Hand-over after the customer visit.

The customer makes neoprene supports and therapy aids for clinics. It now wants a soft robotic rehabilitation glove with a controller worn on the upper arm or hung at the waist. The glove opens and closes the weak hand of someone recovering from a stroke or injury, at home or in the clinic.

- Volume is 20,000 sets a year, at a works cost under 90 euros.
- The first size is a slim adult right hand, cut on the customer's own last. It must fit wrists up to 180 mm round and upper arms up to 340 mm.
- Range from straight: finger knuckles 70°, middle joints 80°, fingertips 45°, thumb 50° and 60°.
- A relaxed hand closes or opens fully within 2.5 s.
- The closed hand holds a filled bottle, 55 mm across and 0.4 kg.
- The good hand can take any digit out of the exercise.
- Nothing hard lies against the skin inside the glove.
- The glove weighs at most 200 g, the set 700 g.
- The controller is at most 175 x 95 x 55 mm, without its strap and the line to the hand. That line reaches 0.8 m.
- It draws at most 12 W running, and gives an hour of continuous strokes on a charge. It charges at 5 V, 2 A through USB-C. The customer's sensor glove for the good hand plugs into a 3.5 mm jack.
- One press stops it even if the software hangs, and lets the moving digits go slack.
- The case stays under 43 °C on the skin in a 25 °C room.
- It takes a 50 N tug on strap or lanyard and 20 N on the line. Anything turned by hand takes 0.5 N m at its stop.

The customer and its suppliers can do machining, moulding in plastics, rubber and metal, sheet and wire work, cutting, sewing and bonding of textiles, printing, and circuit assembly. They buy motors, pumps, valves, cells and fasteners from catalogues.

## Design

**What the hand asks for**

The bottle weighs 0.4 x 9.81 = 3.9 N. At a friction of 0.5 the contacts must press it with 7.8 N in all. Fourteen joints have to move, both ways, on hands that differ. The glove's 200 g leaves 40 g a digit, drive included.

**Moving fourteen joints without hinges**

| Option | At the brief's limits | Result |
|---|---|---|
| Motors and links on the hand | 40 g a digit for motor, frame and hinges, which must line up with the wearer's joints | rejected |
| Cables from the controller | a cable only pulls, so five digits need ten, sheathed over 0.8 m and past the elbow | rejected |
| Air bellows on the back of the hand | one 6 mm hose; pressure bends, vacuum straightens; the wearer's joints are the hinges | chosen |

**Choosing fingers, and one pump or two**

Running, the pump takes 2.7 A x 3.7 V = 10 W, one solenoid valve 0.8 W and the electronics 0.4 W: 11.2 W. Five electric finger valves would add 4 W and break the 12 W limit. They would also add 90 g, wires to the hand and five bought valves to the 90 euros. So each digit gets a moulded quarter-turn plug valve, set by hand.

A second pump for vacuum weighs 111 g and takes the set from 600 to 711 g. One pump therefore does both jobs. Two three-way valves switch the glove and the open air between its suction and delivery.

**Bellows that push 12 N**

Each joint has its own span, 14.8 mm over the crests and 9 mm at the roots, with a 0.4 mm wall and 9 to 14 folds. A fold takes the air on about 103 mm², so 1.2 bar pushes with 0.12 x 103 = 12.4 N. The spans are blow-moulded in LDPE with 9 % vinyl acetate, in the arch they have in the grip. Ring and middle fingertip share a shape, so 13 moulds make 14 spans.

Estimates at 1.2 bar, still to be tested:

| Digit | Torque in the grip from the knuckle outward, N m | Air alone reaches |
|---|---|---|
| Thumb | 0.055, 0.038 | full range |
| Index | 0.05, 0.035, 0.05 | 50° of 70°, 70° of 80°, full |
| Middle | 0.033, 0.05, 0.055 | 50° of 70°, full, full |
| Ring | 0.045, 0.05, 0.055 | 60° of 70°, full, full |
| Little | 0.08, 0.09, 0.085 | full range |

The thumb presses with 0.055 / 0.024 = 2.3 N. The fingers, on levers of 45 to 50 mm, press with 0.7 to 1.8 N each. That is about 6.5 N from the tips and 4 N back from the palm, 10.5 N against the 7.8 N needed. The bottle thus uses three quarters of each knuckle's torque.

**Holding thin cuffs on a soft glove**

Nineteen clip seats are tacked onto the outside of 2 mm neoprene, which pads them. At the 1.4 bar of the relief valve a span pulls its cuff with 0.14 x 103 = 14 N. Each cuff is bored to 7.7 mm and stretched over a 9.6 mm barb, which is 25 % more. A snapped-on cover closes a 9 mm gate round the cuff, narrower than the barb.

**Air line and finger valves**

Closing to the grip fills 100 ml at 2.2 bar absolute, less the 73 ml at 0.5 bar already there: about 185 ml of free air. The 8 l/min pump would need 1.4 s for it unloaded, and needs about 2 s against the rising pressure. The full range bends the joints by 890° in all, the grip by 456°. If the volume grows in step, it reaches 73 + 27 x 890 / 456 = 126 ml, which takes 126 x 2.2 - 73 x 0.5 = 241 ml of free air and about 2.6 s. The 0.9 m hose ends in a manifold with five outlets. In each finger valve two 1.5 mm O-rings are squeezed by 0.35 mm, and their friction keeps the setting. The knob's own lug meets the body, so misuse at a stop does not twist the spindle.

**Packing the controller**

The case is 150 x 82 x 43 mm. Pump and 18650 cell lie side by side, the valve block sits toward the hose end, and one board lies behind the front. The pump stands on two rubber-bushed feet and a rubber sleeve. Air enters through 20 slots low in the back and leaves through 12 in the key end.

No wire goes to the glove. Inside, plugged leads run to motor, cell and both solenoids, with slack to fit them while the case is open. Silicone tubes join block, pump, coupling and pressure sensor.

The middle key is to work a latch, not yet in the model, that cuts pump and valves without the processor. Both valves then drop onto the suction gallery, which vents the glove past the pump.

**Materials and processes at 20,000 a year**

| Pieces | Material | Process, and what it asks |
|---|---|---|
| Glove panels, straps, armband | neoprene and nylon fabric | die-cut flat, then sewn; a dart shapes the thumb |
| Bellows | LDPE copolymer | blow moulding; cuffs drilled to size |
| Clips, knobs, spindles, manifold, valve block | ABS | injection moulding; draft, and about 3° where clip mould halves shut on each other |
| Nipples, joiners, tip plugs, valve bodies, band ring | acetal | injection moulding; air bores left by drafted pins |
| Case, keeper, keys | flame-retardant PC-ABS, because of the cell | injection moulding |
| Window | acrylic | injection moulding |
| Port seals, motor sleeve | EPDM | rubber moulding |
| Lanyard eye | stainless steel 304 | wire bending |
| Foam pad | foam | die cutting |
| Board | FR4 | etched and reflowed; through-hole headers and display soldered afterwards |

Bought: pump with motor, solenoid valves, relief valve, silencer, coupling, cell, display, switches, sensor, connectors, O-rings, tube, thread and screws.

**Assembly and service**

1. Sew the glove, then tack on the seats.
2. Lay nipples, joiners and tip plugs in their seats, and push the bellows onto their barbs. Snap the covers on and leak-test each chain.
3. Build the finger valves. Push the tubes onto the manifold core and glue its shells round it.
4. Join valve block and pump, screw them into the rear shell and lay in the cell.
5. Fit window, keys and board to the front. Connect, leak-test open, then close with four screws. Screw on the keeper and thread the armband.

A clip opens when its hooks are pressed inward through the slots in its cover.

**Check against the brief**

Two changes this table calls for are not yet in the model: it still has the four spans with their present folds and arch, and the present pump motor. The circuits of charger, stop latch and temperature switch are still to be drawn too.

| Target | Verdict |
|---|---|
| Under 90 euros | not costed, so quotes for parts, moulding and sewing have to be added up before release; hand-set finger valves, one pump, shared mouldings and die-cut cloth serve it |
| Slim right hand; wrist 180, arm 340 mm | wrist and arm met: 200 and 375 mm; shaped on a slim right hand, but the panels still have to be tried on the customer's own last |
| Joint ranges | missed: air alone falls 20° short at index and middle knuckle, 10° at ring knuckle and index middle joint; before release these four spans need more folds in a longer arch, their number to be worked out without losing grip torque or touching the neighbouring spans, at the cost of more air a stroke |
| Stroke in 2.5 s | missed by estimate: about 2 s closing to the grip and 1.4 s opening from it, but 2.6 s closing over the full range, and longer with the added folds; before release the pump needs a faster motor, whose stroke on a low cell, warmth and run time have to be tested |
| 0.4 kg bottle | to be tested; 10.5 x 0.5 = 5.2 N against 3.9 N |
| Any digit left out | met: five hand valves |
| Nothing hard inside | met: seats lie outside, only thread passes through |
| 200 g and 700 g | met by estimate: about 145 and 600 g |
| Controller size | met: 157 x 82 x 49 mm over lanyard eye and keeper |
| Reach 0.8 m | met: 0.9 m |
| 12 W running | to be tested; 11.2 W at the cell's rated 3.7 V, but a steady supply would take 10 x 4.2 / 3.7 + 1.2 x (4.2 / 3.7)² = 12.9 W on a fresh charge. The processor therefore pulses the pump's supply to 3.7 V on average, which holds the pump to 10 W; with 1.2 x (4.2 / 3.7)² = 1.5 W for valve and electronics that makes 11.5 W. The faster motor must be held within 12 W too, which leaves it 12 - 1.5 = 10.5 W, and whether that is enough for 2.5 s has to be worked out before it is chosen; the pump's start briefly draws 5.2 A, about 19 W |
| One hour | to be tested; 11.8 Wh / 7 W average = 1.7 h |
| USB-C and jack | provided for: both sockets are soldered under the board, behind their openings in the case; the charger is not drawn, and has to be designed for 5 V, 2 A |
| Stop without software | to be tested; the latch circuit is not drawn and must be drawn first, and a digit whose valve is shut keeps its air |
| Under 43 °C | to be tested; about 15 K over the room at 7 W average gives 40 °C. If the pump runs on, the set's 11.5 W would give 15 x 11.5 / 7 = 25 K, so 50 °C; the temperature switch that must stop it sooner is still to be drawn |
| 50 N and 20 N tugs | to be tested; the keeper sees about 30 MPa, the rear shell, eye and hose coupling need proof |
| 0.5 N m at a stop | to be tested; about 22 MPa on the lug, but its 89 N also push the spindle's tang sideways, with 89 / (4.6 x 2) = 10 MPa in shear and a bending stress still to be worked out |

**Trade-offs I accept**

- Vacuum moves a limp hand but leaves little for a stiff one, least at the thumb's tip.
- Bent alone, the index knuckle meets the thumb 3 to 4° before its end. The thumb must first be straightened and its valve shut; whether the index then clears it has to be tried on the model. This stays open: if it does not clear, the clips and bellows there must move before release.
- One backing spans four fingers and must stretch when one moves alone.
- Arched moulds may thin the bellows' wall in spots. The first mould's pieces must pass a burst test before the other twelve are ordered.
- The cuffs rely on their mouths springing back behind the barbs, so they need a pull test after warm ageing.

design.py (build123d, millimetres) builds the pieces and their assembly, and ends with product, the parts list, where each made piece names the folder of its shop programs. Its other words: bodies: what moves as one, the first standing still; joins: how the copies of a body hold; joints: a tree, each at 0 in the pose drawn; holds_by: the pair that keeps a setting, or hand, or load; loose: taken away before the rest moves; flexible: thin and springy; stops: copies that meet at the end of a range; cables: drawn only; order: each copy with the way it comes from, and how far; show: about six seconds of the product at work; stands: false if it is held, hung or bolted down; mounted: what a wall, door or bench holds; flexes: a piece that bends as the hinge; slings: cloth or cord fast to two bodies; in_place: wound, tied or threaded where it sits; yearly: how many are made in a year; spec: the ratings, loads, sizes and flows of such a product; drives: what moves each axis; tools: tool points with their payload. Part 1 of 3:

FILE: design.py
import functools
import math

from build123d import *


UP, DOWN = (Align.CENTER, Align.CENTER, Align.MIN), (Align.CENTER, Align.CENTER, Align.MAX)
ALONG_X, ALONG_Y = (0, 90, 0), (-90, 0, 0)

# ---- Bottle: it stands on the origin
BOTTLE_D, BOTTLE_H, CAP_D, CAP_H = 55, 207, 30, 16

# ---- Glove: fabric-faced neoprene, as it lies on a slim right hand in its grip
CLOTH = 2
CUFF_X, KNUCKLE_X, THUMB_Y = -112, -30, -4  # the open end, and the seams of the finger backing and of the thumb's pocket
PALM_Y, PALM_Z = -25, 56  # the palm is open beyond this y and under this z
DART_X = -72  # the flat panel is open here, under the thumb
WRIST_Y, WRIST_Z, WRIST_W, WRIST_T = -29, 48, 50, 41
HAND_ROWS = [  # x and y of the middle, heading, lower edge, upper edge, thickness, fullness, lean of the upper and of the lower edge toward the palm
    *[(x, WRIST_Y, 0, WRIST_Z - WRIST_W / 2, WRIST_Z + WRIST_W / 2, WRIST_T, 2.2, 0, 0) for x in (-124, -108, -92)],
    (-76, -32, 0, 21, 82, 46, 2.5, 3, 4),
    (-56, -37, 0, 20, 98, 45, 3, 5, 9),
    (-32, -41, 0, 21, 107, 38, 3, 7, 6),
    (-10, -43, 10, 23, 111, 29, 3.6, 2, 0),
]
POCKET_ROWS = {  # along the finger from the pocket's mouth: x, y, z of the middle, width, height
    "index": [(-7, 0, -5, 22, 19), (7, 0, -2, 22, 18), (20, 1, 2, 22, 18), (34, 2, 5, 22, 17), (48, 3, 5, 23, 13), (61, 3, 1, 23, 10)],
    "long": [(-6, 0, 0, 22, 20), (11, 0, 0, 22, 20), (26, 0, -2, 22, 19), (39, 0, -9, 22, 18), (48, 0, -19, 22, 16), (54, 0, -32, 21, 14)],
    "little": [(-6, 0, 2, 20, 18), (13, 0, 1, 20, 18), (24, 0, -2, 20, 17), (33, 0, -7, 20, 16), (40, 0, -14, 20, 15), (45, 0, -23, 19, 14)],
}
THUMB_ROWS = [(-90, -30, 52, 22, 22), (-79, -24, 63, 30, 28), (-66, -15, 76, 34, 27), (-53, -3, 89, 32, 24),
              (-44, 10, 98, 32, 21), (-38, 24, 105, 34, 20), (-31, 35, 102, 29, 18), (-22, 38, 89, 24, 16)]
THUMB_LOBE = (83, 8, 7)  # the pocket's outer edge flares into a lobe: place along the thumb, half length, reach
LOBE_INSIDE = (0.5, -1.8, -0.1)  # what the lining adds to these
THUMB_BALL, THUMB_BALL_R = (-58, -20, 79), 15.5  # it fills the web between thumb and hand
TIP_DOME, SEAM_DROP, RING_SEAM = 10, 0.4, 5.5
TIP_FULLNESS = {("index", 0): 5, ("index", CLOTH): 6.5}  # the outline of a pocket's end, on its face and on its lining: 2 is round, more runs out into corners
BACKING_EDGE = -41  # y of the backing's two edges at the knuckle seam
WEB_AT, WEB_HEADING = (20, -35), 50  # the finger webs, where the backing parts into the four pockets
FINGERS = {"index": ("index", 101), "middle": ("long", 78), "ring": ("long", 55), "little": ("little", 33)}  # pocket, and the height of its middle

# ---- Clips: a seat that is sewn onto the outside of the neoprene, which pads it, and a cover that snaps over its two hooks
CLIP_L, TIP_CLIP_L, CLIP_W, CLIP_H, CLIP_WALL, CLIP_ROOF, COVER_LIFT = 18, 12, 15.5, 17, 1.2, 1.6, 0.6
AIR_Z = 9.5  # the bellows' axis over the seat's underside
HOOK_L, TIP_HOOK_L, HOOK_Y, HOOK_T, HOOK_Z, HOOK_INSET = 8, 4, 4.8, 1.1, 16.1, 5
SEAT_FLOOR, HOOK_LEAN, HOOK_BARB, HOOK_BEARS = 1.4, 0.2, 0.6, 7  # a hook has its full length at the height where a nipple's collars bear on it
SHUT_OFF = math.tan(math.radians(3.2))  # the lean of an edge along which the halves of a mould shut on each other
HOOK_BACK = [(HOOK_Y - HOOK_LEAN, 0), (HOOK_Y - HOOK_LEAN, SEAT_FLOOR), (HOOK_Y, HOOK_Z)]
BEDDED = 0.5  # the thread draws a seat so far into the cloth
SOLE_R, TIP_HEEL = 0.6, 4  # the sole's round edge; a tip seat's sole runs on under the first fold
NEEDLE_HOLE, NEEDLE_GRID, TIP_NEEDLE_GRID, TIP_NEEDLE_X = 1.4, (12, 6.4), (9.6, 4.6), -3
CLIPS = {  # from the wrist outward: the place on the cloth and the way it points
    "thumb": [((-72, -19, 86), (5, 4, 7)), ((-41, 8, 110), (5, 8, 4)), ((-27, 43, 99), (5, 3, -8))],
    "index": [((-55, -58, 70), (10, 0, 2)), ((-15, -55, 99), (10, 2, 5))],
    "middle": [((-54, -59, 50), (10, 0, 0)), ((-7, -58, 76), (10, 2, 2))],
    "ring": [((-54, -52, 34), (10, 0, 0)), ((-7, -57, 58), (10, 2, 2))],
    "little": [((-50, -40, 22), (10, -3, 0)), ((2, -52, 38), (10, 2, 0))],
}
POCKET_CLIPS = {"index": [(10, 1.5, 8), (53, 3, 9)], "long": [(13, 0, 10), (54, 0, -14)], "little": [(17, 0, 9), (48, 0, -13)]}

# ---- Bellows: one span over each joint. Each is blown in the arch that it has in the grip
# A fold takes the air on 103 mm2, and yields 1 mm to 7 N. It stiffens as it opens, by 1 at working pressure; vacuum closes it by 1.5.
JOINTS = {"thumb": ["knuckle", "tip"], **{finger: ["knuckle", "middle", "tip"] for finger in FINGERS}}
SPANS = {  # folds; how steeply it leaves its first clip and how far it leans toward the thumb; the same at its second clip; fullness of the arch at each end; tilt in its mould about x and y
    ("index", "knuckle"): (10, 46, 1, 84, -50, 9, 9, 18, -15),
    ("index", "middle"): (12, 36, 21, 67, 44, 16, 12, 3, 13),
    ("index", "tip"): (12, 62, -1, 58, 16, 12, 17, 3, 2),
    ("middle", "knuckle"): (14, 85, 6, 87, -34, 15, 20, 1, -32),
    ("middle", "middle"): (13, 47, -6, 56, 51, 21, 19, 1, 7),
    ("middle", "tip"): (13, 21, 23, 51, 2, 32, 12, 5, 1),
    ("ring", "knuckle"): (12, 68, 33, 81, -54, 15, 12, 5, -33),
    ("ring", "middle"): (13, 63, 9, 63, 22, 17, 12, 2, 13),
    ("little", "knuckle"): (12, 14, 11, 15, -87, 17, 19, -55, -12),
    ("little", "middle"): (9, 35, 54, 26, 20, 14, 11, 28, 5),
    ("little", "tip"): (9, 40, -7, 14, 17, 9, 19, 1, -1),
    ("thumb", "knuckle"): (9, 57, -30, 53, 17, 7, 8, 14, 16),
    ("thumb", "tip"): (13, 23, 92, 34, -113, 22, 19, -7, -28),
}
SAME_SPAN = {("ring", "tip"): ("middle", "tip")}
CREST_D, ROOT_D = 14.8, 9
FOLD_WALL, FOLD_R, FOLD_FLANK = 0.4, 0.35, 62  # radius in each root and crest, and the slope at which a flank leaves it
CUFF_L, CUFF_LEAD, NECK_LEAD = 4, 118, 1  # a cuff's mouth is countersunk at this angle
NECK_R, FOLD_LAG = 9, 0.35  # the folds shear a little, and tilt by this share less than the arch
NIPPLE_D, NIPPLE_BARB, NIPPLE_NOSE, NIPPLE_WAIST, NIPPLE_FLATS, NIPPLE_COLLAR, NIPPLE_BORE = 8, 9.6, 6.8, 6.6, 7, 8.8, 4.4
NIPPLE_CREST, NIPPLE_RAMP, NIPPLE_LAND = 2.4, 0.9, 0.1  # the barb's crest from the clip's end, its ramp and its land; its back edge is sharp, R0.1 at most
CUFF_BORE = 7.7  # plain and drilled to size; a nipple's barb stretches it by a quarter and seals it, and its mouth closes again behind the barb
SADDLE_D, SADDLE_W = 9, 11.7  # the gate of seat and cover is narrower than the barb, and holds the cuff down at the foot of its ramp
COLLAR_X, INLET_WALL = (HOOK_L / 2 + 0.1 + CLIP_L / 2 - CUFF_L) / 2, 1.5
REST_X, REST_T, REST_W = 3.9, 1.2, 5  # a rib under and over a tip plug's far collar

# ---- Joints: the cloth keeps its length, so each finger bends about a line in its backing
AXES = {  # place, flexion in the grip, full flexion
    ("thumb", "knuckle"): ((-56, -7, 98), 25, 50), ("thumb", "tip"): ((-36, 27, 115), 50, 60),
    ("index", "knuckle"): ((-28, -52, 98), 12, 70), ("index", "middle"): ((15, -47, 101), 32, 80), ("index", "tip"): ((46, -22, 102), 25, 45),
    ("middle", "knuckle"): ((-22, -58, 70), 17, 70), ("middle", "middle"): ((26, -44, 78), 44, 80), ("middle", "tip"): ((44, -17, 78), 42, 45),
    ("ring", "knuckle"): ((-22, -55, 47), 17, 70), ("ring", "middle"): ((26, -43, 55), 42, 80), ("ring", "tip"): ((43, -19, 55), 42, 45),
    ("little", "knuckle"): ((-19, -47, 23), 18, 70), ("little", "middle"): ((27, -41, 33), 48, 80), ("little", "tip"): ((43, -19, 33), 42, 45),
}
FINGER_AXIS, THUMB_AXIS = (0, 0, 1), (-7, 5, -5)
BAR, RELIEF_BAR = 1.2, 1.4
# The glove and its lines hold 100 ml in the grip and 73 ml when straight, so closing it from -0.5 to 1.2 bar takes 185 ml of free air.
# On the pump's curve, less the losses of valves and silencer, that is about 2 s, and opening 1.4 s. Set to 1 s, the hand closes only part of the way.
STROKE_S = 2  # the shortest full stroke
TORQUES = {  # N m of each span at working pressure: in the grip, and the most on the way there
    "thumb": [(0.055, 0.085), (0.038, 0.08)],
    "index": [(0.05, 0.06), (0.035, 0.065), (0.05, 0.085)],
    "middle": [(0.033, 0.045), (0.05, 0.105), (0.055, 0.1)],
    "ring": [(0.045, 0.055), (0.05, 0.095), (0.055, 0.1)],
    "little": [(0.08, 0.095), (0.09, 0.19), (0.085, 0.17)],
}

# ---- Straps: flat runs, each followed by a roll (length, inside radius, angle)
STRAP_W, STRAP_AT, STRAP_TURN = 29, (-57.8, -53.8, 90.2), (34, -20.5, 38.5)
STRAP_RUNS = [(44, 4, -110), (21.5, 15, -32), (57, 0, 0)]
STITCH_L, STITCH_W, STITCH_X, STITCH_PITCH, THREAD, PATCH_T = 19, 14, 5, 2.4, 0.9, 1
ZIGZAG, ZIGZAG_PITCH = 3, 2  # neoprene is butted, with no allowance to press on the skin; the needle bites so far into each panel in turn
STITCH_GRIP = 2  # a seat's floor and the squeezed cloth: the loops sink in flush with the lining
EDGE_SEAM = [(-31, -43, 104), (-18, -46, 107), (-4, -46, 110), (8, -43, 110), (23, -35, 110)]
WRIST_STRAP_X, WRIST_STRAP_W, TAB_D, TAB_AT = -102, 20, 38, (25, 20)
WRIST_START, WRIST_HEADING = (-45.5, 62.2), 118
WRIST_RUNS = [(2, 28, -56), (1, 19.2, -124), (2, 28, -56), (3, 20.1, -124), (2.4, 31, -56), (1, 22.2, -124), (2, 31, -8), (7, 0, 0)]  # for wrists of up to 200 girth
WRIST_TAPE_RUNS, WRIST_TAPE_W = [(2, 30, -56), (1, 21.2, -124), (2, 0, 0)], 16
BAND_X, BAND_W, BAND_T, BAND_BACK = 80, 68, 3, 42
BAND_RUNS = [  # for arms of up to 375 girth
    (10, 6, 35), (6.2, 3, -215), (23, 12, -45),  # sewn round one bar of the ring
    (BAND_BACK, 36, -180), (20.3, 34, -75),  # under the keeper and round the arm
    (14.3, 3, 215), (4.9, 6, -35), (3.4, 38, 75), (20.3, 40, 115), (3, 0, 0),  # through the ring and back onto itself
]
BAND_TAPE_RUNS, BAND_TAPE_W = [(3, 39, -75), (1, 0, 0)], 50  # from the band's end backward
RING_BAR, RING_PITCH, RING_L, BAND_HEM, BAND_STITCH = 4, 10.8, 74, 6, 4

# ---- Air line: hose 6 x 4 outside the controller, and inside it tube 7 x 4, and 5 x 2.5 to the sensor
HOSE_D, HOSE_BORE = 6, 4
TUBE_D, TUBE_BORE, SENSOR_TUBE_D, SENSOR_TUBE_BORE = 7, 4, 5, 2.5
BARB_L, BARB_LEAD, BARB_NOSE, BARB_STEM, HOSE_BARB, TUBE_BARB, AIR_BORE, DUCT_BORE = 6, 0.9, 3.4, 4.4, 4.8, 5.4, 2.2, 2.4
SENSOR_BARB, SENSOR_BORE = (3.5, 3, 2.2), 1.2  # crest, stem and nose
HOSE_WAY = [  # 0.9 m, which reaches from the controller on its lanyard to the raised hand
    (-284, -14, 15), (-266, -85, 11), (-250, -150, 5), (-155, -185, 3.5), (-150, -255, 3.3), (-250, -272, 3.3), (-340, -242, 3.3), (-345, -170, 3.3),
    (-305, -112, 3.4), (-272, -75, 4.2), (-233, -43, 13), (-205, -38, 22),
]

# ---- Finger valves: quarter-turn plugs
VALVE_D, VALVE_H, VALVE_BORE, VALVE_PORT = 13, 13, 7, 8.7
GROOVE_D, GROOVE_W, GROOVE_Z, CORD = 4.7, 2, 4.3, 1.5  # for O-ring 4.5 x 1.5
SEAL_W, SEAL_R, SEAL_BORE, SEAL_T, SEAL_CROWN, SEAL_SEAT = 4.4, 1, 2.5, 1.85, 3, 2  # the ring that covers the port of a shut valve
TANG_L, TANG_T, TANG_H, SPINDLE_FLANGE, GLUE = 4.6, 2, 5, 9.6, 0.1
KNOB_D, KNOB_DISC, KNOB_H, KNOB_RIB_PITCH = 15.5, 2.6, 13, 4.4
STOP_AT, STOP_LUG, STOP_H = 195, 60, 2.6
VALVES = {  # middle, way of the air, spindle
    "thumb": ((-109, -55, 77), (9, 11, 4), (5, -7, 2)),
    "index": ((-95, -67, 61), (10, 0, 3), (2, -9, -5)),
    "middle": ((-94, -67, 42), (10, 0, 3), (1, -9, -5)),
    "ring": ((-94, -61, 27), (6, 0, 0), (1, -8, -5)),
    "little": ((-89, -45, 14), (12, 4, -2), (-1, -10, -1)),
}

# ---- Manifold
MANIFOLD_L, MANIFOLD_W, MANIFOLD_T, MANIFOLD_WALL = 36, 52, 13, 1.5
MANIFOLD_AT, MANIFOLD_WAY, MANIFOLD_FACE = (-155, -52, 35), (17, -8, 5), (-4, -17, -11)
GALLERY_X, GALLERY_L, GALLERY_D, GALLERY_BORE, OUTLET_X, INLET_X, OUTLET_PITCH = 4, 38, 7, 4.2, 9, -8, 7.5
PEG_X, PEG_Y = -9, 16

# ---- Controller: x runs from the hose end to the keys, z from the back to the front
CASE_AT, CASE_TURN = (-290, 53, 31), (59, -30, 111)
CASE_L, CASE_W, CASE_T, CASE_WALL, FRONT_R, HOSE_END_R, KEY_END_R = 150, 82, 43, 2.2, 22, 6, 18
RIM_R, DRAFT, INNER_DRAFT, SEAM, BACK_Z, FLOOR_Z = 1, 0.7, 0.55, 0.15, 0.3, 2.7
WINDOW_X, WINDOW_L, WINDOW_T, WINDOW_WRAP, WINDOW_R, WINDOW_BEVEL = 51, 82, 1.2, 58, 7, 0.5
DISPLAY_L, DISPLAY_W, DISPLAY_H = 74, 38, 5.4
KEYS_X, KEYS_L, KEYS_W, KEYS_R, KEY_BAR, START_KEY_D = 123, 40, 48, 13, 2.2, 15
KEY_FLANGE, KEY_PLAY, KEY_LIFT, KEY_TRAVEL = 0.9, 0.2, 0.4, 0.25  # the lift keeps a cap from being clamped onto its switch
KEYS = ["start", "close", "mode", "open", "time"]
KEY_SPOTS = [(KEYS_X, 0)] + [(KEYS_X + u * 11, v * 13) for u in (-1, 1) for v in (-1, 1)]
SOCKET_Z, EYE_Z, EYE_W, EYE_L, EYE_FOOT, EYE_R, EYE_WIRE = 27, 9, 9, 9.5, 5, 1.8, 1.6
SOCKET_SEAT, NUT_SEAT, SOCKET_L, SOCKET_THREAD, GRIP_L = 0.6, 2.5, 6, 6, 8.4
CASE_SCREWS, BOSS_Z, BOSS_D, BOSS_SOCKET, BOSS_PLAY = [(x, y) for x in (9, 139) for y in (-31, 31)], 28, 5.2, 2, 0.1
KEEPER_SCREWS, KEEPER_W, KEEPER_T, KEEPER_GAP = [(CASE_L / 2 + u * 56, 0) for u in (-1, 1)], 16, 3.5, 2.5
# Worn on the arm, the case stands on its hose end: air enters low in the back, beside the arm, and leaves through the key end
VENTS, VENT_L, VENT_W = [(x, side * y) for x in (23, 34) for side in (-1, 1) for y in range(14, 31, 4)], 7, 1.8
GRILLE_Z, GRILLE_L, GRILLE_PITCH, GRILLE_SLOTS = 26, 12, 4, 12

# ---- Board
BOARD_Z, BOARD_T, BOARD_X0, BOARD_X1, BOARD_W = 33.6, 1.6, 3.5, 146.5, 64
BOARD_SCREWS = [(x, y) for x, *pair in ((7, -22.5, 22.5), (96.5, -16, 14), (142.5, -22.5, 22.5)) for y in pair]  # the middle pair stays clear of the pump, which shakes on its rubber feet
USB_AT, JACK_AT, SENSOR_AT, SENSOR_H, SENSOR_PIPE = (6.6, -13), (11, 12), (17.2, -8), 3.5, 3.2
SWITCH_W, SWITCH_BODY_H, SWITCH_H, BUTTON_D = 6, 3.5, 4.3, 3.5
KEY_Z, BUZZER_AT = BOARD_Z + BOARD_T + SWITCH_H, (137, 0)
VH, PH = (3.96, 1.7, 16.5, 1.9), (2, 0, 8.6, 1.3)  # JST VH, 10 A, and PH, 2 A: pitch, hole, height with the plug, wire
VH_TAIL, PH_L, PH_W, PH_H, PH_FRONT, PH_FLOOR = 3.7, 7.95, 5, 6.6, 1.75, 1.75  # only the PH headers lie under the display: they are surface-mounted, and have no tails
HEADERS = {"cell": (30, -24.5, 90, 3, VH), "motor": (30, 23.5, 90, 2, VH), "pressure valve": (26, 3.9, 0, 2, PH), "vacuum valve": (31, 12.6, 0, 2, PH)}  # x, y, turn, pins, series
DISPLAY_PINS = [(WINDOW_X + DISPLAY_L / 2 - 4, 2.54 * (k - 1.5)) for k in range(4)]

# ---- Pump, from the motor's face
PUMP_AT = (103, 21.5, 17.6)
MOTOR_D, MOTOR_L, MOTOR_BOSS, MOTOR_TABS, MOTOR_TAB_L, SHAFT_D = 27.7, 37.8, 10, 18, 5, 2.3  # size 380
CRANK_X, THROW, PUMP_W, HEAD_L, HEAD_Y, HEAD_T = 8.5, 2.5, 28, 32, -15, 20  # its oval diaphragm of 380 mm2 sweeps 9.5 l/min, and delivers 8
NOZZLE_X, NOZZLE_Y, NOZZLE_Z = CRANK_X - HEAD_L / 2 - 1, -31.5, 6.5
PUMP_FEET, FOOT_Z, FOOT_T = [(-12.5, -19.5), (25.5, -1)], -8, 4
SLEEVE_X, SLEEVE_L, SLEEVE_D, SLEEVE_BORE = 81, 16, 29.5, 27  # 30.1 across once it is on the motor

# ---- Valve block: its galleries lie on z = 0 along x, and the solenoid valves hang under it
BLOCK_AT = (49, -5, 20.5)
BLOCK_L, BLOCK_T, DUCT_D, PORT_D, PORT_PITCH, EAR_Y, EAR_SEAT, POST_D = 24, 2.6, 4.6, 2, 7.5, 18, 0.8, 4.8
BLOCK_BARB_X, RELIEF_X, RELIEF_SPIGOT = BLOCK_L / 2 + 1, -17, 3.4
SOLENOID_L, SOLENOID_W, SOLENOID_H, SOLENOID_SCREWS, SOLENOID_GRIP = 29, 11, 13, 23.6, 10.6
SOLENOID_X = {"pressure valve": -5.75, "vacuum valve": 5.75}
TAP_X, TAP_Y, TAP_D = -11, 5.5, 3.6  # the branch of the glove's line to the sensor
SENSOR_WAY = [(36, 18, 14), (29, 13, 6), (22, 1, 13), (18, -6, 18)]  # its tube, in the case: slack to push it on and leak-test it with the case open
SILENCER_D, SILENCER_T, SILENCER_Z, PLENUM_D, PLENUM_H = 10, 2, 2.6, 8.4, 2  # the air spreads over 55 mm2 of the disc, and loses 0.03 bar in it

# ---- Cell and leads
CELL_X, CELL_Y, CELL_Z, CELL_D, CELL_L = 65, -27, 21.5, 19, 68
PAD_L, PAD_W, PAD_T, RIB, STOP_RIB_L = 60, 10, 4, 1.4, 15  # the cell's stop ribs run on into a post of the valve block and into the end wall
POWER_LOOP = [(30, 15), (28, 10), (22.5, 7.5), (17.5, 10), (15.5, 15)]  # x, z in the plane of its pin: slack to plug it in with the case open
VALVE_LOOPS = {"pressure valve": [(25, 12, 12), (27, 20, 7), (36, 25, 6), (42, 19, 9), (43, 14, 10)],
               "vacuum valve": [(29, 19, 10), (38, 26, 9), (49, 35, 9), (55, 23, 6), (55, 14, 10)]}


# ================================================================ the last and the cloth
def turned(degrees):
    return Vector(math.cos(math.radians(degrees)), math.sin(math.radians(degrees)), 0)


def pocket_plane(finger):
    """x runs along the finger, z out of its back."""
    return Plane((*WEB_AT, FINGERS[finger][1]), x_dir=turned(WEB_HEADING), z_dir=turned(WEB_HEADING - 90))


def lens(plane, width, height, flare=0):
    """Section of two layers that are sewn together at both sides; flare draws one side out."""
    bow = [(-1, 0), (-0.84, 0.44), (-0.5, 0.84), (0, 1), (0.5, 0.84), (0.84, 0.44), (1, 0)]
    return Wire([Edge.make_spline([plane.from_local_coords((side * u * width / 2 + max(side * u, 0) ** 2 * flare, side * v * height / 2)) for u, v in bow], parameters=list(range(7))) for side in (1, -1)])


def digit_spine(kind):
    return Edge.make_spline([Vector(row[:3]) for row in (THUMB_ROWS if kind == "thumb" else POCKET_ROWS[kind])])


@functools.cache
def digit_body(kind, inset=0):
    """A finger or the thumb with its round tip: the cloth's outside, or with inset the last."""
    thumb, spine = kind == "thumb", digit_spine(kind)
    sizes = Edge.make_spline([Vector(*row[3:], 1000 * spine.param_at_point(row[:3])) for row in (THUMB_ROWS if thumb else POCKET_ROWS[kind])])
    shank, (lobe_at, lobe_half, lobe) = spine.length - TIP_DOME, Vector(THUMB_LOBE) + Vector(LOBE_INSIDE) * inset / CLOTH
    steps = round(shank / (3.5 if thumb else 5))
    stations = [(shank * k / steps, 1) for k in range(steps)] + [(shank + (TIP_DOME - inset) * turned(a).Y, turned(a).X) for a in (0, 24, 46, 66, 84)]
    sections = []
    for run, share in stations:
        t = run / spine.length
        up = Vector(1, 0, 0).cross(spine % t) if thumb else Vector(0, 0, 1)
        flare = thumb * lobe * turned(90 * min(abs(run - lobe_at) / lobe_half, 1) ** 1.4).X ** 2
        sections.append(lens(Plane(spine @ t, x_dir=up.cross(spine % t), z_dir=spine % t),
                             ((sizes @ t).X - 2 * inset) * share ** (2 / TIP_FULLNESS.get((kind, inset), 2)), ((sizes @ t).Y - 2 * inset) * share, flare))
    return Solid.make_loft(sections)


@functools.cache
def hand_rings(count=60):
    """Girths of the hand from the wrist to the finger webs, each from the thumb's edge over the back."""
    girths = []
    for x, y, heading, low, high, thick, full, lean, curl in HAND_ROWS:
        bulge = lambda v: math.copysign(abs(round(v, 9)) ** (2 / full), v)
        outline = [(bulge(turned(a).X), bulge(turned(a).Y)) for a in range(0, 360, 15)]
        girths.append([Vector(x, y, (low + high) / 2 + (high - low) / 2 * up) + turned(heading - 90) * (thick / 2 * out - lean * max(up, 0) ** 3 - curl * min(up, 0) ** 2) for up, out in outline])

    def on_mouth(finger, angle):
        before, after = POCKET_ROWS[FINGERS[finger][0]][:2]
        _, y, z, width, height = [a + (b - a) * before[0] / (before[0] - after[0]) for a, b in zip(before, after)]
        return pocket_plane(finger).from_local_coords((0, y + width / 2 * turned(angle).X, z + height / 2 * turned(angle).Y))

    girths.append([on_mouth("index", 0), *[on_mouth(finger, a) for finger in FINGERS for a in (50, 90, 130)],
                   *[on_mouth("little", a) for a in (180, 225, 270)], on_mouth("ring", 270), on_mouth("middle", 270), on_mouth("index", 270), on_mouth("index", 315)])
    rings = [Edge.make_spline(girth, periodic=True).positions([k / count for k in range(count)]) for girth in girths]
    end = pocket_plane("middle")
    return rings + [[p + end.x_dir * (14 - end.to_local_coords(p).X) for p in rings[-1]]]


@functools.cache
def hand_body(inset=0):
    """The hand without its digits: the cloth's outside, or with inset the last."""
    rings = [ring[45:] + ring[:45] for ring in hand_rings()]  # the seam lies in the open palm
    if inset:
        skin = hand_body().faces().sort_by(SortBy.AREA)[-1]
        rings = [[skin.position_at(k / 90, i / 28) - skin.normal_at(k / 90, i / 28) * inset for k in range(90)] for i in range(29)]
        for i in (0, -1):
            end = Plane(min(hand_body().faces().filter_by(GeomType.PLANE), key=lambda face: face.distance_to(rings[i][0])))
            rings[i] = [p.project_to_plane(end) for p in rings[i]]
    return Solid.make_loft([Wire([Edge.make_spline(ring, periodic=True, parameters=list(range(len(ring) + 1)))]) for ring in rings])


def block(x0, x1, y0, y1, z0, z1):
    return Solid.make_box(x1 - x0, y1 - y0, z1 - z0, Plane((x0, y0, z0)))


def panel_pattern(x0, x1, more=0):
    """What the black panel covers, seen along the arm: all but the palm and the thumb's end."""
    with BuildPart() as pattern:
        with BuildSketch(Plane.YZ.offset(x0)):
            with Locations((more, -more)):
                Polygon((-80, -5), (PALM_Y, -5), (PALM_Y, PALM_Z), (THUMB_Y, PALM_Z), (THUMB_Y, 120), (-80, 120), align=None)
        extrude(amount=x1 - x0)
    return pattern.part


def panel_body(inset=0):
    """Hand, ball of the thumb and thumb in one."""
    with BuildPart() as body:
        add(hand_body(inset))
        with Locations(THUMB_BALL):
            Sphere(THUMB_BALL_R - inset, rotation=(0, -40, -90))
        add(digit_body("thumb", inset))
    return body.part


def make_hand_panel():
    with BuildPart() as panel:
        add(panel_body())
        add(panel_pattern(CUFF_X, KNUCKLE_X), mode=Mode.INTERSECT)
        add(panel_body(CLOTH), mode=Mode.SUBTRACT)
    return panel.part


def backing_pattern(z0=0, z1=130, more=0):
    """What the finger backing covers, seen along the knuckles: from the black panel to the webs, on the back only."""
    corner = Vector(KNUCKLE_X - more, BACKING_EDGE + more)
    web = [Vector(WEB_AT) + turned(WEB_HEADING) * more + turned(WEB_HEADING - 90) * out for out in (50, -3 - more)]
    with BuildPart() as pattern:
        with BuildSketch(Plane.XY.offset(z0)):
            with BuildLine():
                Polyline(corner, (corner.X, -90), *web)
                SagittaArc(web[1], corner, 5)
            make_face()
        extrude(amount=z1 - z0)
    return pattern.part


def make_finger_backing():
    """One panel over all four fingers, from the knuckles to the webs. It stretches where one finger stays straight beside one that bends."""
    with BuildPart() as backing:
        add(hand_body())
        add(backing_pattern(), mode=Mode.INTERSECT)
        add(hand_body(CLOTH), mode=Mode.SUBTRACT)
    return backing.part


def pocket_pattern(kind, half, y0=-100, y1=100, more=0):
    """What one layer of a pocket covers, seen across the digit: all on its side of the seam. y0 and y1 lie along y on a finger, along -x on the thumb."""
    sense, side = 1 if half == "back" else -1, Plane.YZ if kind == "thumb" else Plane.XZ
    with BuildPart() as pattern:
        with BuildSketch(side.offset(-y1)):
            with BuildLine():
                middle = Edge.make_spline([Vector(*tuple(side.to_local_coords(digit_spine(kind) @ (k / 12)))[:2]) for k in range(13)])
                seam = Spline([middle @ (k / 12) + (middle % (k / 12)).cross(Vector(0, 0, SEAM_DROP + sense * more)) for k in range(13)])
                start, end = seam @ 0 - (5, 0), seam @ 1 + (seam % 1) * 12
                Polyline(seam @ 1, end, end + (15, 0), (end.X + 15, sense * 150), (start.X, sense * 150), start, seam @ 0)
            make_face()
        extrude(amount=y1 - y0)
    return pattern.part


def make_pocket(kind, half="back"):
    """One of a pocket's two layers."""
    with BuildPart() as layer:
        add(digit_body(kind))
        split(bisect_by=mouth_plane(kind))
        add(digit_body(kind, CLOTH), mode=Mode.SUBTRACT)
        add(pocket_pattern(kind, half), mode=Mode.INTERSECT)
    return layer.part


def mouth_plane(kind):
    return Plane((0, THUMB_Y, 0), z_dir=(0, 1, 0)) if kind == "thumb" else Plane.YZ


def on_cloth(body, near, way, bedded=BEDDED):
    """A plane on the outside of a body: x along the way, z away from the cloth."""
    face = min((f for f in body.faces() if f.geom_type != GeomType.PLANE), key=lambda f: f.distance_to(near))
    spot = face.closest_points(near)[0]
    out = face.normal_at(spot)
    return Plane(spot - out * bedded, x_dir=Vector(way) - out * out.dot(Vector(way)), z_dir=out)


def pocket_seats(kind):
    return [on_cloth(digit_body(kind), *clip) for clip in (CLIPS[kind] if kind == "thumb" else [(near, (2, 0, -1)) for near in POCKET_CLIPS[kind]])]


@functools.cache
def clip_places(digit):
    if digit == "thumb":
        return [seat.location for seat in pocket_seats(digit)]
    return [*[on_cloth(hand_body(), *clip).location for clip in CLIPS[digit]],
            *[pocket_plane(digit).location * seat.location for seat in pocket_seats(FINGERS[digit][0])]]


def rolled(runs, thickness):
    """A strap's way, seen from its edge: the plane of its underside at each end of each flat run."""
    plane, flats = Plane.XY, []
    for length, radius, angle in runs:
        end = Plane(plane.location * Pos(length, 0, 0))
        flats.append((plane, end))
        plane = Plane(end.location * roll(radius, angle, thickness))
    return flats


def roll(radius, angle, thickness):
    centre = radius + thickness if angle > 0 else -radius
    return Pos(0, 0, centre) * Rot(0, -angle, 0) * Pos(0, 0, -centre)


def strap_edge(runs, thickness):
    flats = rolled(runs, thickness)
    with BuildLine() as edge:
        for rise in (0, thickness):
            lifted = Pos(0, 0, rise)
            for (start, end), (_, radius, angle) in zip(flats, runs):
                Line((start.location * lifted).position, (end.location * lifted).position)
                if angle:
                    ThreePointArc(*[(end.location * roll(radius, angle * share, thickness) * lifted).position for share in (0, 0.5, 1)])
        for plane in (flats[0][0], flats[-1][1]):
            Line(plane.origin, plane.origin + plane.z_dir * thickness)
    return Face(edge.wire())


def make_thumb_strap():
    with BuildPart() as strap:
        extrude(strap_edge(STRAP_RUNS, CLOTH), STRAP_W / 2, both=True)
        Cylinder(STRAP_W / 2, CLOTH, align=UP)
    return strap.part


def make_box_stitch():
    """The thread that holds the hook patch under the strap's end."""
    with BuildPart() as stitch:
        with BuildSketch():
            Rectangle(STITCH_L + 0.5, STITCH_W + 0.5)
            Rectangle(STITCH_L - 0.5, STITCH_W - 0.5, mode=Mode.SUBTRACT)
        extrude(amount=-0.3)
        with GridLocations(STITCH_PITCH, STITCH_W, round(STITCH_L / STITCH_PITCH), 2):
            Box(1.6, 0.7, 0.5, align=UP)
        with GridLocations(STITCH_L, STITCH_PITCH, 2, round(STITCH_W / STITCH_PITCH) - 1):
            Box(0.7, 1.6, 0.5, align=UP)
    return stitch.part


def patch_outline():
    with BuildSketch() as outline:
        RectangleRounded(STITCH_L + 3, STITCH_W + 3, 1.5)
    return outline.sketch


def make_hook_patch():
    with BuildPart() as patch:
        extrude(patch_outline(), PATCH_T)
    return patch.part


def running_stitch(holes):
    """A thread that comes up and dives again between needle holes, each a place and the way out of the cloth."""
    sections = []
    for (a, out_a), (b, out_b) in zip(holes, holes[1:]):
        for share, rise in ((0, -0.7), (0.2, 0), (0.8, 0)):
            out = out_a + (out_b - out_a) * share
            plane = Plane(a + (b - a) * share + out * rise, x_dir=out.cross(b - a), z_dir=b - a)
            sections.append(Wire.make_polygon([plane.from_local_coords(corner) for corner in ((-THREAD / 2, -0.1), (THREAD / 2, -0.1), (0, THREAD / 2))]))
    return Solid.make_loft(sections, ruled=True)


def seam_on(body, points):
    """Even stitches along a line that lies on the cloth."""
    line = Edge.make_spline([Vector(p) for p in points])
    count = round(line.length / STITCH_PITCH)
    holes = [on_cloth(body, line @ (k / count), line % (k / count), 0) for k in range(count + 1)]
    with BuildPart() as seam:
        add(running_stitch([(hole.origin, hole.z_dir) for hole in holes]))
    return seam.part


def zigzag_on(body, butt, bites=lambda at: (ZIGZAG, ZIGZAG)):
    """A thread that crosses a butt at every stitch. The butt is a row of places, each with the way across it; bites: how far the needle goes to each side there."""
    sections = []
    for k, (at, across) in enumerate(butt):
        along = butt[min(k + 1, len(butt) - 1)][0] - butt[max(k - 1, 0)][0]
        reach = (bites(at)[0], 0, -bites(at)[1], 0)[k % 4]
        spots = [on_cloth(body, at + across * step, along, 0) for step in ([reach] if reach else [-THREAD, THREAD])]
        out = (spots[0].z_dir + spots[-1].z_dir).normalized()
        plane = Plane(spots[0].origin - out * 0.2 if reach else at + out * 0.05, x_dir=out.cross(along), z_dir=along)
        corners = [plane.from_local_coords(corner) for corner in ((-THREAD, -0.3), (THREAD, -0.3), (0, THREAD / 2))]
        sections.append([Edge.make_line(corners[i - 1], corners[i]) for i in range(3)])
    sides = [Face.make_surface_from_curves(a, b) for before, after in zip(sections, sections[1:]) for a, b in zip(before, after)]
    with BuildPart() as seam:
        add(Solid(Shell([*sides, Face(Wire(sections[0])), Face(Wire(sections[-1]))])))
    return seam.part


def stitch_places(line):
    count = 2 * round(line.length / ZIGZAG_PITCH)
    return line.positions([k / count for k in range(count + 1)])


def make_pocket_seam(kind):
    """It joins a pocket's two layers: up one edge, round the tip and down the other."""
    parting = pocket_pattern(kind, "back").faces().filter_by(GeomType.PLANE, reverse=True)[0]
    start = mouth_plane(kind).offset(THREAD)
    cut = (split(digit_body(kind), start) & parting).face()
    line = Wire([edge for edge in cut.edges() if start.to_local_coords(edge @ 0.5).Z > 0.01])
    return zigzag_on(digit_body(kind), [(at, parting.normal_at(at)) for at in stitch_places(line)])


def make_root_seam(kind):
    """Round a pocket's mouth. The thumb's joins it to the black panel; a finger's overcasts the free edge of the palm layer, and runs on over the back to the seat."""
    mouth = mouth_plane(kind).offset(0 if kind == "thumb" else ZIGZAG / 2)
    butt = [(at, mouth.z_dir) for at in stitch_places(section(digit_body(kind), mouth).wire())[:-1]]
    if kind == "thumb":
        return zigzag_on(digit_body(kind), butt)
    seat, level = pocket_seats(kind)[0].from_local_coords((1 - CLIP_L / 2, 0)), sum(at.Z for at, _ in butt) / len(butt)
    tie = min([at for at, _ in butt[::4]], key=lambda at: (at - seat).length)
    return zigzag_on(digit_body(kind), butt, lambda at: (seat.X - at.X, 0) if at is tie else (ZIGZAG / 2 * (at.Z < level),) * 2)


def make_ring_seam():
    """Round the thumb, whose root seam lies behind its middle seat: it ties both layers to that seat."""
    girth = section(digit_body("thumb"), mouth_plane("thumb").offset(RING_SEAM)).wire()
    return seam_on(digit_body("thumb"), girth.positions([(0.25 + k / 40) % 1 for k in range(40)]))


def make_knuckle_seam():
    """It joins the finger backing to the black panel."""
    back = split(section(hand_body(), Plane.YZ.offset(KNUCKLE_X)), Plane.XZ.offset(-BACKING_EDGE))
    line = back.edges().filter_by(GeomType.BSPLINE)[0]
    return zigzag_on(hand_body(), [(at, Vector(1, 0, 0)) for at in stitch_places(line)])


def dart_room(width):
    return block(DART_X - width / 2, DART_X + width / 2, PALM_Y, THUMB_Y, PALM_Z, THUMB_BALL[2])


def make_dart_seam():
    """It closes the black panel round the thumb."""
    line = section(panel_body(), Plane.YZ.offset(DART_X)).edges().sort_by_distance((DART_X, THUMB_Y, PALM_Z))[0] & dart_room(1)
    return zigzag_on(panel_body(), [(at, Vector(1, 0, 0)) for at in stitch_places(line.edge())])


def make_tip_tack(kind):
    """From the tip seat over the pocket's tip: it ties both layers to the seat."""
    spine = digit_spine(kind)
    seat, tip = pocket_seats(kind)[-1], aimed(spine @ 1, spine % 1, pocket_seats(kind)[-1].z_dir)
    return seam_on(digit_body(kind), [seat.from_local_coords((REST_X, 0)), *[(tip * Pos(x, 0, z)).position for x, z in ((-1, 3), (-1, -3), (-3, -5))]])


def make_clip_stitch(tip=False):
    """A bar tack through seat and cloth at each end of the sole, and the thread that runs from one to the other."""
    along, across = TIP_NEEDLE_GRID if tip else NEEDLE_GRID
    with BuildPart() as stitch:
        with BuildSketch(*[Plane.YZ.offset(TIP_NEEDLE_X * tip + side * along / 2) for side in (1, -1)]), Locations((0, SEAT_FLOOR - STITCH_GRIP / 2)):
            Rectangle(across + THREAD, STITCH_GRIP + 2 * THREAD)
            Rectangle(across - THREAD, STITCH_GRIP, mode=Mode.SUBTRACT)
        extrude(amount=THREAD / 2, both=True)
        with Locations((TIP_NEEDLE_X * tip, 0, SEAT_FLOOR - STITCH_GRIP - THREAD)):
            Box(along, THREAD / 3, THREAD / 3, align=UP)
    return stitch.part


def make_edge_seam():
    """Along the upper edge of the finger backing."""
    return seam_on(hand_body(), EDGE_SEAM)


def wrist_tab():
    """The strap's free end: a round flap that slants toward the thumb."""
    with BuildSketch() as tab:
        Polygon((0, WRIST_STRAP_W / 2), (0, -WRIST_STRAP_W / 2), *[Vector(TAB_AT) + turned(angle) * (TAB_D / 2 - 0.1) for angle in (-66, 170)], align=None)
        with Locations(TAB_AT):
            Circle(TAB_D / 2)
    return tab.sketch


def make_wrist_strap():
    with BuildPart() as strap:
        extrude(strap_edge(WRIST_RUNS, CLOTH), WRIST_STRAP_W / 2, both=True)
        extrude(rolled(WRIST_RUNS, CLOTH)[-1][1] * wrist_tab(), CLOTH)
    return strap.part


def make_band(runs, width, thickness):
    """The armband, or a length of hook tape."""
    with BuildPart() as band:
        extrude(strap_edge(runs, thickness), width / 2, both=True)
    return band.part


def band_place(run, end=0):
    return rolled(BAND_RUNS, BAND_T)[run][end].location


def make_band_seam(flap=False):
    """Along both hems and across the end: of the stretch from the ring round the arm, or of the flap that is folded back."""
    places = []
    for run in (7, 8) if flap else (2, 3):
        length, radius, angle = BAND_RUNS[run]
        places += [band_place(run) * Pos(length * k / 4, 0, 0) for k in range(4)] + [band_place(run, 1) * roll(radius, angle * k / 24, BAND_T) for k in range(24)]
    places = [place * Rot(180, 0, 0) for place in reversed(places)] if flap else [place * Pos(0, 0, BAND_T) for place in places[3:]]
    way = Wire.make_polygon([place.position for place in places], close=False)
    count, hem = round(way.length / BAND_STITCH), BAND_W / 2 - BAND_HEM
    line = [(p, Plane(min(places, key=lambda place: (place.position - p).length)).z_dir) for p in way.positions([k / count for k in range(count + 1)])]
    across = [(line[0], BAND_STITCH * k - hem) for k in range(1, round(2 * hem / BAND_STITCH))]
    holes = [*[(hole, -hem) for hole in reversed(line)], *across, *[(hole, hem) for hole in line]]
    with BuildPart() as seam:
        add(running_stitch([(p + (0, y, 0), out) for (p, out), y in holes]))
    return seam.part


def make_band_ring():
    with BuildPart() as ring:
        with BuildSketch(Plane.XZ):
            with Locations((RING_PITCH / 2, 0)):
                Circle(RING_BAR / 2)
        with BuildLine():
            FilletPolyline((RING_PITCH / 2, 0), (RING_PITCH / 2, RING_L / 2), (-RING_PITCH / 2, RING_L / 2), (-RING_PITCH / 2, 0), radius=RING_BAR / 2 + 0.6)
        sweep()
        mirror(about=Plane.XZ)
    return ring.part


# ================================================================ bellows, nipples and clips
def cuff_places(digit, joint):
    """Where a span leaves each of its two clips; x points out of the clip."""
    k = JOINTS[digit].index(joint)
    first, second = clip_places(digit)[k:k + 2]
    return first * Pos(CLIP_L / 2, 0, AIR_Z), second * Rot(0, 0, 180) * Pos((TIP_CLIP_L if joint == "tip" else CLIP_L) / 2, 0, AIR_Z)


def neck(place, rise, lean):
    """From a span's first root up into the arch."""
    return Edge.make_three_point_arc(*[(place * Rot(-lean, 0, 0) * Pos(NECK_LEAD, 0, 0) * roll(NECK_R, rise * share, 0)).position for share in (0, 0.5, 1)])


@functools.cache
def span_line(digit, joint):
    """A span's own plane, square to the pull of its mould, and its middle line from the first root to the last."""
    _, rise0, lean0, rise1, lean1, full0, full1, *tilt = SPANS[SAME_SPAN.get((digit, joint), (digit, joint))]
    first, second = cuff_places(digit, joint)
    up, down = neck(first, rise0, lean0), neck(second, rise1, -lean1)
    arch = Edge.make_bezier(up @ 1, up @ 1 + (up % 1) * full0, down @ 1 + (down % 1) * full1, down @ 1)
    chord, middle = down @ 0 - up @ 0, (down @ 0 + up @ 0) / 2
    own = Plane(Plane(middle, x_dir=chord, z_dir=chord.cross(arch @ 0.5 - middle)).location * Rot(*tilt, 0))
    return own, Wire([up, arch, Edge.make_three_point_arc(down @ 1, down @ 0.5, down @ 0)])


def span_rings(digit, joint):
    """The places of a span's roots and crests, in its own frame; x runs along it. Away from the cuffs they stand along the mould's pull."""
    own, line = span_line(digit, joint)
    line = own.location.inverse() * line
    count, rings = 2 * SPANS[digit, joint][0], []
    for k in range(count + 1):
        share = k / count
        even = (line % 0) * (1 - share) + (line % 1) * share
        way = (line % share) * (1 - FOLD_LAG) + even * FOLD_LAG
        way = Vector(way.X, way.Y, even.Z * (2 * share - 1) ** 2)
        rings.append(Plane(line @ share, x_dir=way, z_dir=way.cross(Vector(way.Y, -way.X))).location)
    return rings


def fold_round(k, folds, inside):
    """Three points of the round in a span's k-th root or crest, about x = 0; the first and last roots are halves."""
    crest = k % 2 == 1
    centre = CREST_D / 2 - FOLD_WALL - FOLD_R if crest else ROOT_D / 2 + FOLD_R
    radius = FOLD_R if crest == inside else FOLD_R + FOLD_WALL
    start, end = -FOLD_FLANK * (k > 0), FOLD_FLANK * (k < 2 * folds)
    return [Vector(radius * turned(a).Y, centre + radius * turned(a).X * (1 if crest else -1)) for a in (start, (start + end) / 2, end)]


def fold_skin(digit, joint, inside=False):
    """The outside or the inside of a span's folds: round roots and crests, with flanks that open and close round the arch."""
    rings = span_rings(digit, joint)
    rounds = [fold_round(k, SPANS[digit, joint][0], inside) for k in range(len(rings))]
    rims = [ring * Edge.make_circle(p.Y, Plane.YZ.offset(p.X)) for ring, points in zip(rings, rounds) for p in points[::2]]
    return [*[ring * Face.revolve(Edge.make_three_point_arc(*points), 360, Axis.X) for ring, points in zip(rings, rounds)],
            *[Face.make_surface_from_curves(a, b) for a, b in zip(rims[1::2], rims[2::2])]]


def span_ends(digit, joint):
    """Where a span's cuffs enter their clips, in its own frame; x points into the span."""
    rings = span_rings(digit, joint)
    return [end * Pos(-NECK_LEAD, 0) for end in (rings[0], rings[-1] * Rot(0, 180, 0))]


def cuff_skin(end, outline):
    return [end * Face.revolve(edge, 360, Axis.X) for edge in Wire.make_polygon(outline, close=False).edges()]


def cuff_outline(inside=False):
    """From the cuff's mouth to the first root, before the barb stretches it."""
    bore = [(-CUFF_L, CUFF_BORE / 2), (0, CUFF_BORE / 2), (NECK_LEAD, ROOT_D / 2 - FOLD_WALL)]
    lead = FOLD_WALL / math.tan(math.radians(CUFF_LEAD / 2))
    return [(max(x, lead - CUFF_L), r) if inside else (x, r + FOLD_WALL) for x, r in bore]


def make_bellows(digit, joint):
    cuffs = [face for end in span_ends(digit, joint) for face in cuff_skin(end, [*reversed(cuff_outline(inside=True)), *cuff_outline()])]
    with BuildPart() as span:
        add(Solid(Shell([*fold_skin(digit, joint), *fold_skin(digit, joint, inside=True), *cuffs])))
    return span.part


def barb_outline(start, crest=HOSE_BARB, stem=BARB_STEM, nose=BARB_NOSE):
    """Half outline of a barb along x; its nose starts under the bore of the hose."""
    return [(start, stem / 2), (start + 2.4, stem / 2), (start + 2.6, crest / 2), (start + BARB_L - BARB_LEAD, stem / 2), (start + BARB_L, nose / 2), (start + BARB_L, 0)]


def spun(outline):
    """The body that a half outline sweeps about x."""
    return Solid.revolve(Face(Wire.make_polygon(outline)), 360, Axis.X)

def cored(d, mouth, depth):
    """The hole that a drafted pin leaves, from its mouth on the x axis; a negative depth runs toward -x."""
    return spun([(mouth, 0), (mouth, d / 2), (mouth + depth, d / 2 - abs(depth) * math.tan(math.radians(INNER_DRAFT))), (mouth + depth, 0)])


def nipple_seat():
    """Half outline of a nipple where the cuff lies on it, from its collar over the barb; x = 0 is the clip's end."""
    back = -NIPPLE_CREST - NIPPLE_LAND
    return [(-CUFF_L, NIPPLE_D / 2), (back - 0.1, NIPPLE_D / 2), (back, NIPPLE_BARB / 2), (-NIPPLE_CREST, NIPPLE_BARB / 2), (NIPPLE_RAMP - NIPPLE_CREST, NIPPLE_D / 2)]


def cuff_head(sense):
    """Half outline of the head that a cuff is stretched over: its collar stops the cuff and bears on the seat's hooks, and its barb traps the cuff behind the clip's gate."""
    x, end = HOOK_L / 2 + 0.1, CLIP_L / 2
    return [(sense * u, v) for u, v in ((x, NIPPLE_WAIST / 2), (x + 0.05, NIPPLE_BARB / 2), (end - CUFF_L - 0.05, NIPPLE_BARB / 2),
                                        *[(end + along, r) for along, r in nipple_seat()], (end - 0.8, NIPPLE_D / 2), (end, NIPPLE_NOSE / 2), (end, 0))][::sense]


def waist_flats(length):
    """They lie between a seat's hooks, and keep a nipple from turning."""
    return block(-0.3 - HOOK_L / 2, length + 0.3 - HOOK_L / 2, -NIPPLE_FLATS / 2, NIPPLE_FLATS / 2, -2, 2)


def make_joiner():
    with BuildPart() as joiner:
        with BuildSketch():
            Polygon(*cuff_head(-1), *cuff_head(1), align=None)
        revolve(axis=Axis.X)
        add(waist_flats(HOOK_L))
        with PolarLocations(0, 2):
            add(cored(NIPPLE_BORE, -CLIP_L / 2, CLIP_L / 2), mode=Mode.SUBTRACT)
    return joiner.part


def make_inlet_nipple():
    end = -CLIP_L / 2
    with BuildPart() as nipple:
        with BuildSketch():
            Polygon(*[(-x, r) for x, r in reversed(barb_outline(-end))], (end, NIPPLE_COLLAR / 2), (end + 1.4, NIPPLE_COLLAR / 2),
                    (end + 1.5, NIPPLE_WAIST / 2), (end + CUFF_L - 0.1, NIPPLE_WAIST / 2), *cuff_head(-1)[-3:], *cuff_head(1), align=None)
        revolve(axis=Axis.X)
        add(waist_flats(HOOK_L))
        add(cored(AIR_BORE, end - BARB_L, CLIP_L), mode=Mode.SUBTRACT)
        add(cored(NIPPLE_BORE, -end, INLET_WALL - CLIP_L), mode=Mode.SUBTRACT)
    return nipple.part


def make_tip_plug():
    neck_end = TIP_HOOK_L - HOOK_L / 2 + 0.1
    with BuildPart() as plug:
        with BuildSketch():
            Polygon(*cuff_head(-1), (neck_end, NIPPLE_WAIST / 2), (neck_end + 0.05, NIPPLE_COLLAR / 2), (neck_end + 1.15, NIPPLE_COLLAR / 2), (neck_end + 1.2, 0), align=None)
        revolve(axis=Axis.X)
        add(waist_flats(TIP_HOOK_L))
        add(cored(NIPPLE_BORE, -CLIP_L / 2, CLIP_L / 2 + neck_end), mode=Mode.SUBTRACT)
    return plug.part


def clip_lengths(tip):
    return (TIP_CLIP_L, TIP_HOOK_L) if tip else (CLIP_L, HOOK_L)


def needle_holes(tip):
    with BuildSketch() as holes, Locations((TIP_NEEDLE_X * tip, 0)), GridLocations(*(TIP_NEEDLE_GRID if tip else NEEDLE_GRID), 2, 2):
        Circle(NEEDLE_HOLE / 2)
    return holes.sketch


def hook_flank(tip=False):
    """The side view of a seat's hooks, drawn out along y."""
    length, hook = clip_lengths(tip)
    middle, top = HOOK_INSET - length / 2 + hook / 2, CLIP_H + 1
    with BuildPart() as flank:
        with BuildSketch(Plane.XZ):
            Polygon(*[(middle + side * (hook / 2 - (z - HOOK_BEARS) * SHUT_OFF), z) for side, z in ((1, 0), (1, top), (-1, top), (-1, 0))], align=None)
        extrude(amount=CLIP_W, both=True)
    return flank.part


def make_clip_seat(tip=False):
    """Its sole lays the bellows' moment on the finger, through the neoprene."""
    length, hook = clip_lengths(tip)
    x0 = HOOK_INSET - length / 2
    heel, toe = -length / 2 - TIP_HEEL * tip, length / 2 - (CLIP_WALL + 0.15) * tip
    with BuildPart() as seat:
        with BuildSketch(Pos((heel + toe) / 2, 0)):
            Rectangle(toe - heel, SADDLE_W)
        extrude(amount=SEAT_FLOOR)
        fillet(seat.edges().filter_by_position(Axis.Z, -1, SEAT_FLOOR - 0.1), SOLE_R)
        with BuildSketch():
            with Locations(*[(x0 + hook / 2 + tip, side * (HOOK_Y - HOOK_LEAN + 2)) for side in (1, -1)]):
                Rectangle(hook + 2 * (tip + HOOK_BEARS * SHUT_OFF), 4)  # the mould reaches the hooks through these
            add(needle_holes(tip))
        extrude(amount=SEAT_FLOOR, mode=Mode.SUBTRACT)
        with BuildSketch(Plane.YZ):
            Polygon((HOOK_Y - HOOK_LEAN - HOOK_T, 0), *HOOK_BACK, (HOOK_Y + HOOK_BARB, HOOK_Z), (HOOK_Y + HOOK_BARB, HOOK_Z + 0.3),
                    (HOOK_Y - 0.1, CLIP_H), (HOOK_Y - HOOK_T, CLIP_H), align=None)
            mirror(about=Plane.YZ)
        add(extrude(amount=length, both=True, mode=Mode.PRIVATE) & hook_flank(tip))
        for side in (-1,) if tip else (-1, 1):  # a saddle under each cuff
            with BuildSketch(Pos(side * (length / 2 - 0.8), 0, SEAT_FLOOR)):
                RectangleRounded(1.6, SADDLE_W, SOLE_R)
            extrude(amount=AIR_Z - SEAT_FLOOR - 0.1, taper=DRAFT)
            with Locations((side * (length / 2 - 0.8), 0, AIR_Z)):
                Cylinder(SADDLE_D / 2, 2, rotation=ALONG_X, mode=Mode.SUBTRACT)
        if tip:
            with BuildSketch(Pos(REST_X, 0, SEAT_FLOOR)):
                Rectangle(REST_T, REST_W)
            extrude(amount=AIR_Z - SADDLE_D / 2 - SEAT_FLOOR, taper=DRAFT)
    return seat.part


def cover_room(tip=False):
    """The hollow of a cover, with the gates for the cuffs and the slots for the hooks."""
    length, hook = clip_lengths(tip)
    with BuildPart() as room:
        with BuildSketch():
            Rectangle(length - 2 * CLIP_WALL, CLIP_W - 2 * CLIP_WALL)
        extrude(amount=CLIP_H - CLIP_ROOF, taper=DRAFT)
        with BuildSketch(Plane.YZ.offset(-length)):
            with BuildLine():
                gate = CenterArc((0, AIR_Z), SADDLE_D / 2, 0, 180)
                Polyline(gate @ 1, (-SADDLE_W / 2, AIR_Z), *[(side * (SADDLE_W / 2 + AIR_Z * SHUT_OFF), 0) for side in (-1, 1)], (SADDLE_W / 2, AIR_Z), gate @ 0)
            make_face()
        extrude(amount=length if tip else 2 * length)
        with Locations((HOOK_INSET - length / 2 + hook / 2, 0, HOOK_Z)), GridLocations(0, 2 * HOOK_Y - 1.6, 1, 2):
            Box(hook + 0.6, 1.8, 2, align=DOWN)
        if tip:
            add(block(REST_X - REST_T / 2, length / 2, -REST_T / 2, REST_T / 2, AIR_Z + SADDLE_D / 2, CLIP_H), mode=Mode.SUBTRACT)
    return room.part


def make_clip_cover(tip=False):
    length, hook = clip_lengths(tip)
    with BuildPart() as cover:
        with BuildSketch(Plane.XY.offset(COVER_LIFT)):
            Rectangle(length, CLIP_W)
        extrude(amount=CLIP_H - COVER_LIFT, taper=DRAFT)
        fillet(cover.edges().filter_by_position(Axis.Z, AIR_Z / 2, CLIP_H + 1), 0.9)
        add(cover_room(tip), mode=Mode.SUBTRACT)
        with Locations((HOOK_INSET - length / 2 + hook / 2, 0, HOOK_Z)), GridLocations(0, 2 * HOOK_Y - 1, 1, 2):
            Box(hook + 1.2, 2.4, 2, align=UP, mode=Mode.SUBTRACT)  # ledges for the hooks
    return cover.part


# ================================================================ finger valves and manifold
def make_valve_body():
    with BuildPart() as body:
        with BuildSketch():
            Circle(VALVE_D / 2)
        extrude(amount=VALVE_H / 2, both=True, taper=DRAFT)
        with PolarLocations(0, 2):
            add(spun([(4, 0), (4, 2.8), (VALVE_PORT - 1.1, 2.8), (VALVE_PORT - 1, 4.2), (VALVE_PORT, 4.2), *barb_outline(VALVE_PORT)]))
        Hole(VALVE_BORE / 2)
        chamfer(body.edges().filter_by(GeomType.CIRCLE).group_by(Axis.Z)[0].sort_by(SortBy.RADIUS)[0], 0.5)
        with PolarLocations(0, 2):
            add(cored(AIR_BORE, -VALVE_PORT - BARB_L, VALVE_PORT + BARB_L - 1), mode=Mode.SUBTRACT)
        extrude(Pos(0, 0, VALVE_H / 2) * sector(4.6, VALVE_D / 2 + 0.5, STOP_AT, 90 + STOP_LUG), -STOP_H - 0.2, mode=Mode.SUBTRACT)  # the knob's quarter turn
    return body.part


def sector(inner, outer, start, angle):
    with BuildSketch() as piece:
        with BuildLine():
            near, far = CenterArc((0, 0), inner, start, angle), CenterArc((0, 0), outer, start, angle)
            Line(near @ 0, far @ 0)
            Line(near @ 1, far @ 1)
        make_face()
    return piece.sketch


def seal_pocket(length):
    with BuildPart() as pocket:
        with BuildSketch(Plane.XZ.offset(SEAL_SEAT)):
            RectangleRounded(SEAL_W + 0.2, SEAL_W + 0.2, SEAL_R + 0.1)
        extrude(amount=length)
    return pocket.part


def make_valve_spindle():
    r, end = VALVE_BORE / 2 - 0.1, VALVE_H / 2 + 0.1
    grooves = [p for z in (-GROOVE_Z, GROOVE_Z) for p in ((r, z - GROOVE_W / 2 - 0.05), (GROOVE_D / 2, z - GROOVE_W / 2), (GROOVE_D / 2, z + GROOVE_W / 2), (r, z + GROOVE_W / 2 + 0.05))]
    with BuildPart() as spindle:
        with BuildSketch(Plane.XZ):
            Polygon((0, -2.2), (1.1, -2.2), (1.2, -end - 1.2), (SPINDLE_FLANGE / 2, -end - 1.2), (SPINDLE_FLANGE / 2, -end - 0.05), (r, -end), *grooves, (r, end), (0, end), align=None)
        revolve()
        with Locations((0, 0, end)):
            Box(TANG_L, TANG_T, TANG_H, align=UP)
        chamfer(spindle.edges().group_by(Axis.Z)[-1], 0.3)
        Cylinder(AIR_BORE / 2, VALVE_D, rotation=ALONG_X, mode=Mode.SUBTRACT)
        add(seal_pocket(VALVE_BORE), mode=Mode.SUBTRACT)
    return spindle.part


def make_port_seal():
    """It rides in the spindle's flank; the valve's bore squeezes its crowned face by a fifth."""
    with BuildPart() as seal:
        with BuildSketch():
            RectangleRounded(SEAL_W, SEAL_W, SEAL_R)
        extrude(amount=SEAL_CROWN)
        Hole(SEAL_BORE / 2)
        with Locations((0, 0, SEAL_T - SEAL_CROWN)):
            Cylinder(SEAL_CROWN, 2 * SEAL_W, rotation=ALONG_Y, mode=Mode.INTERSECT)
    return seal.part
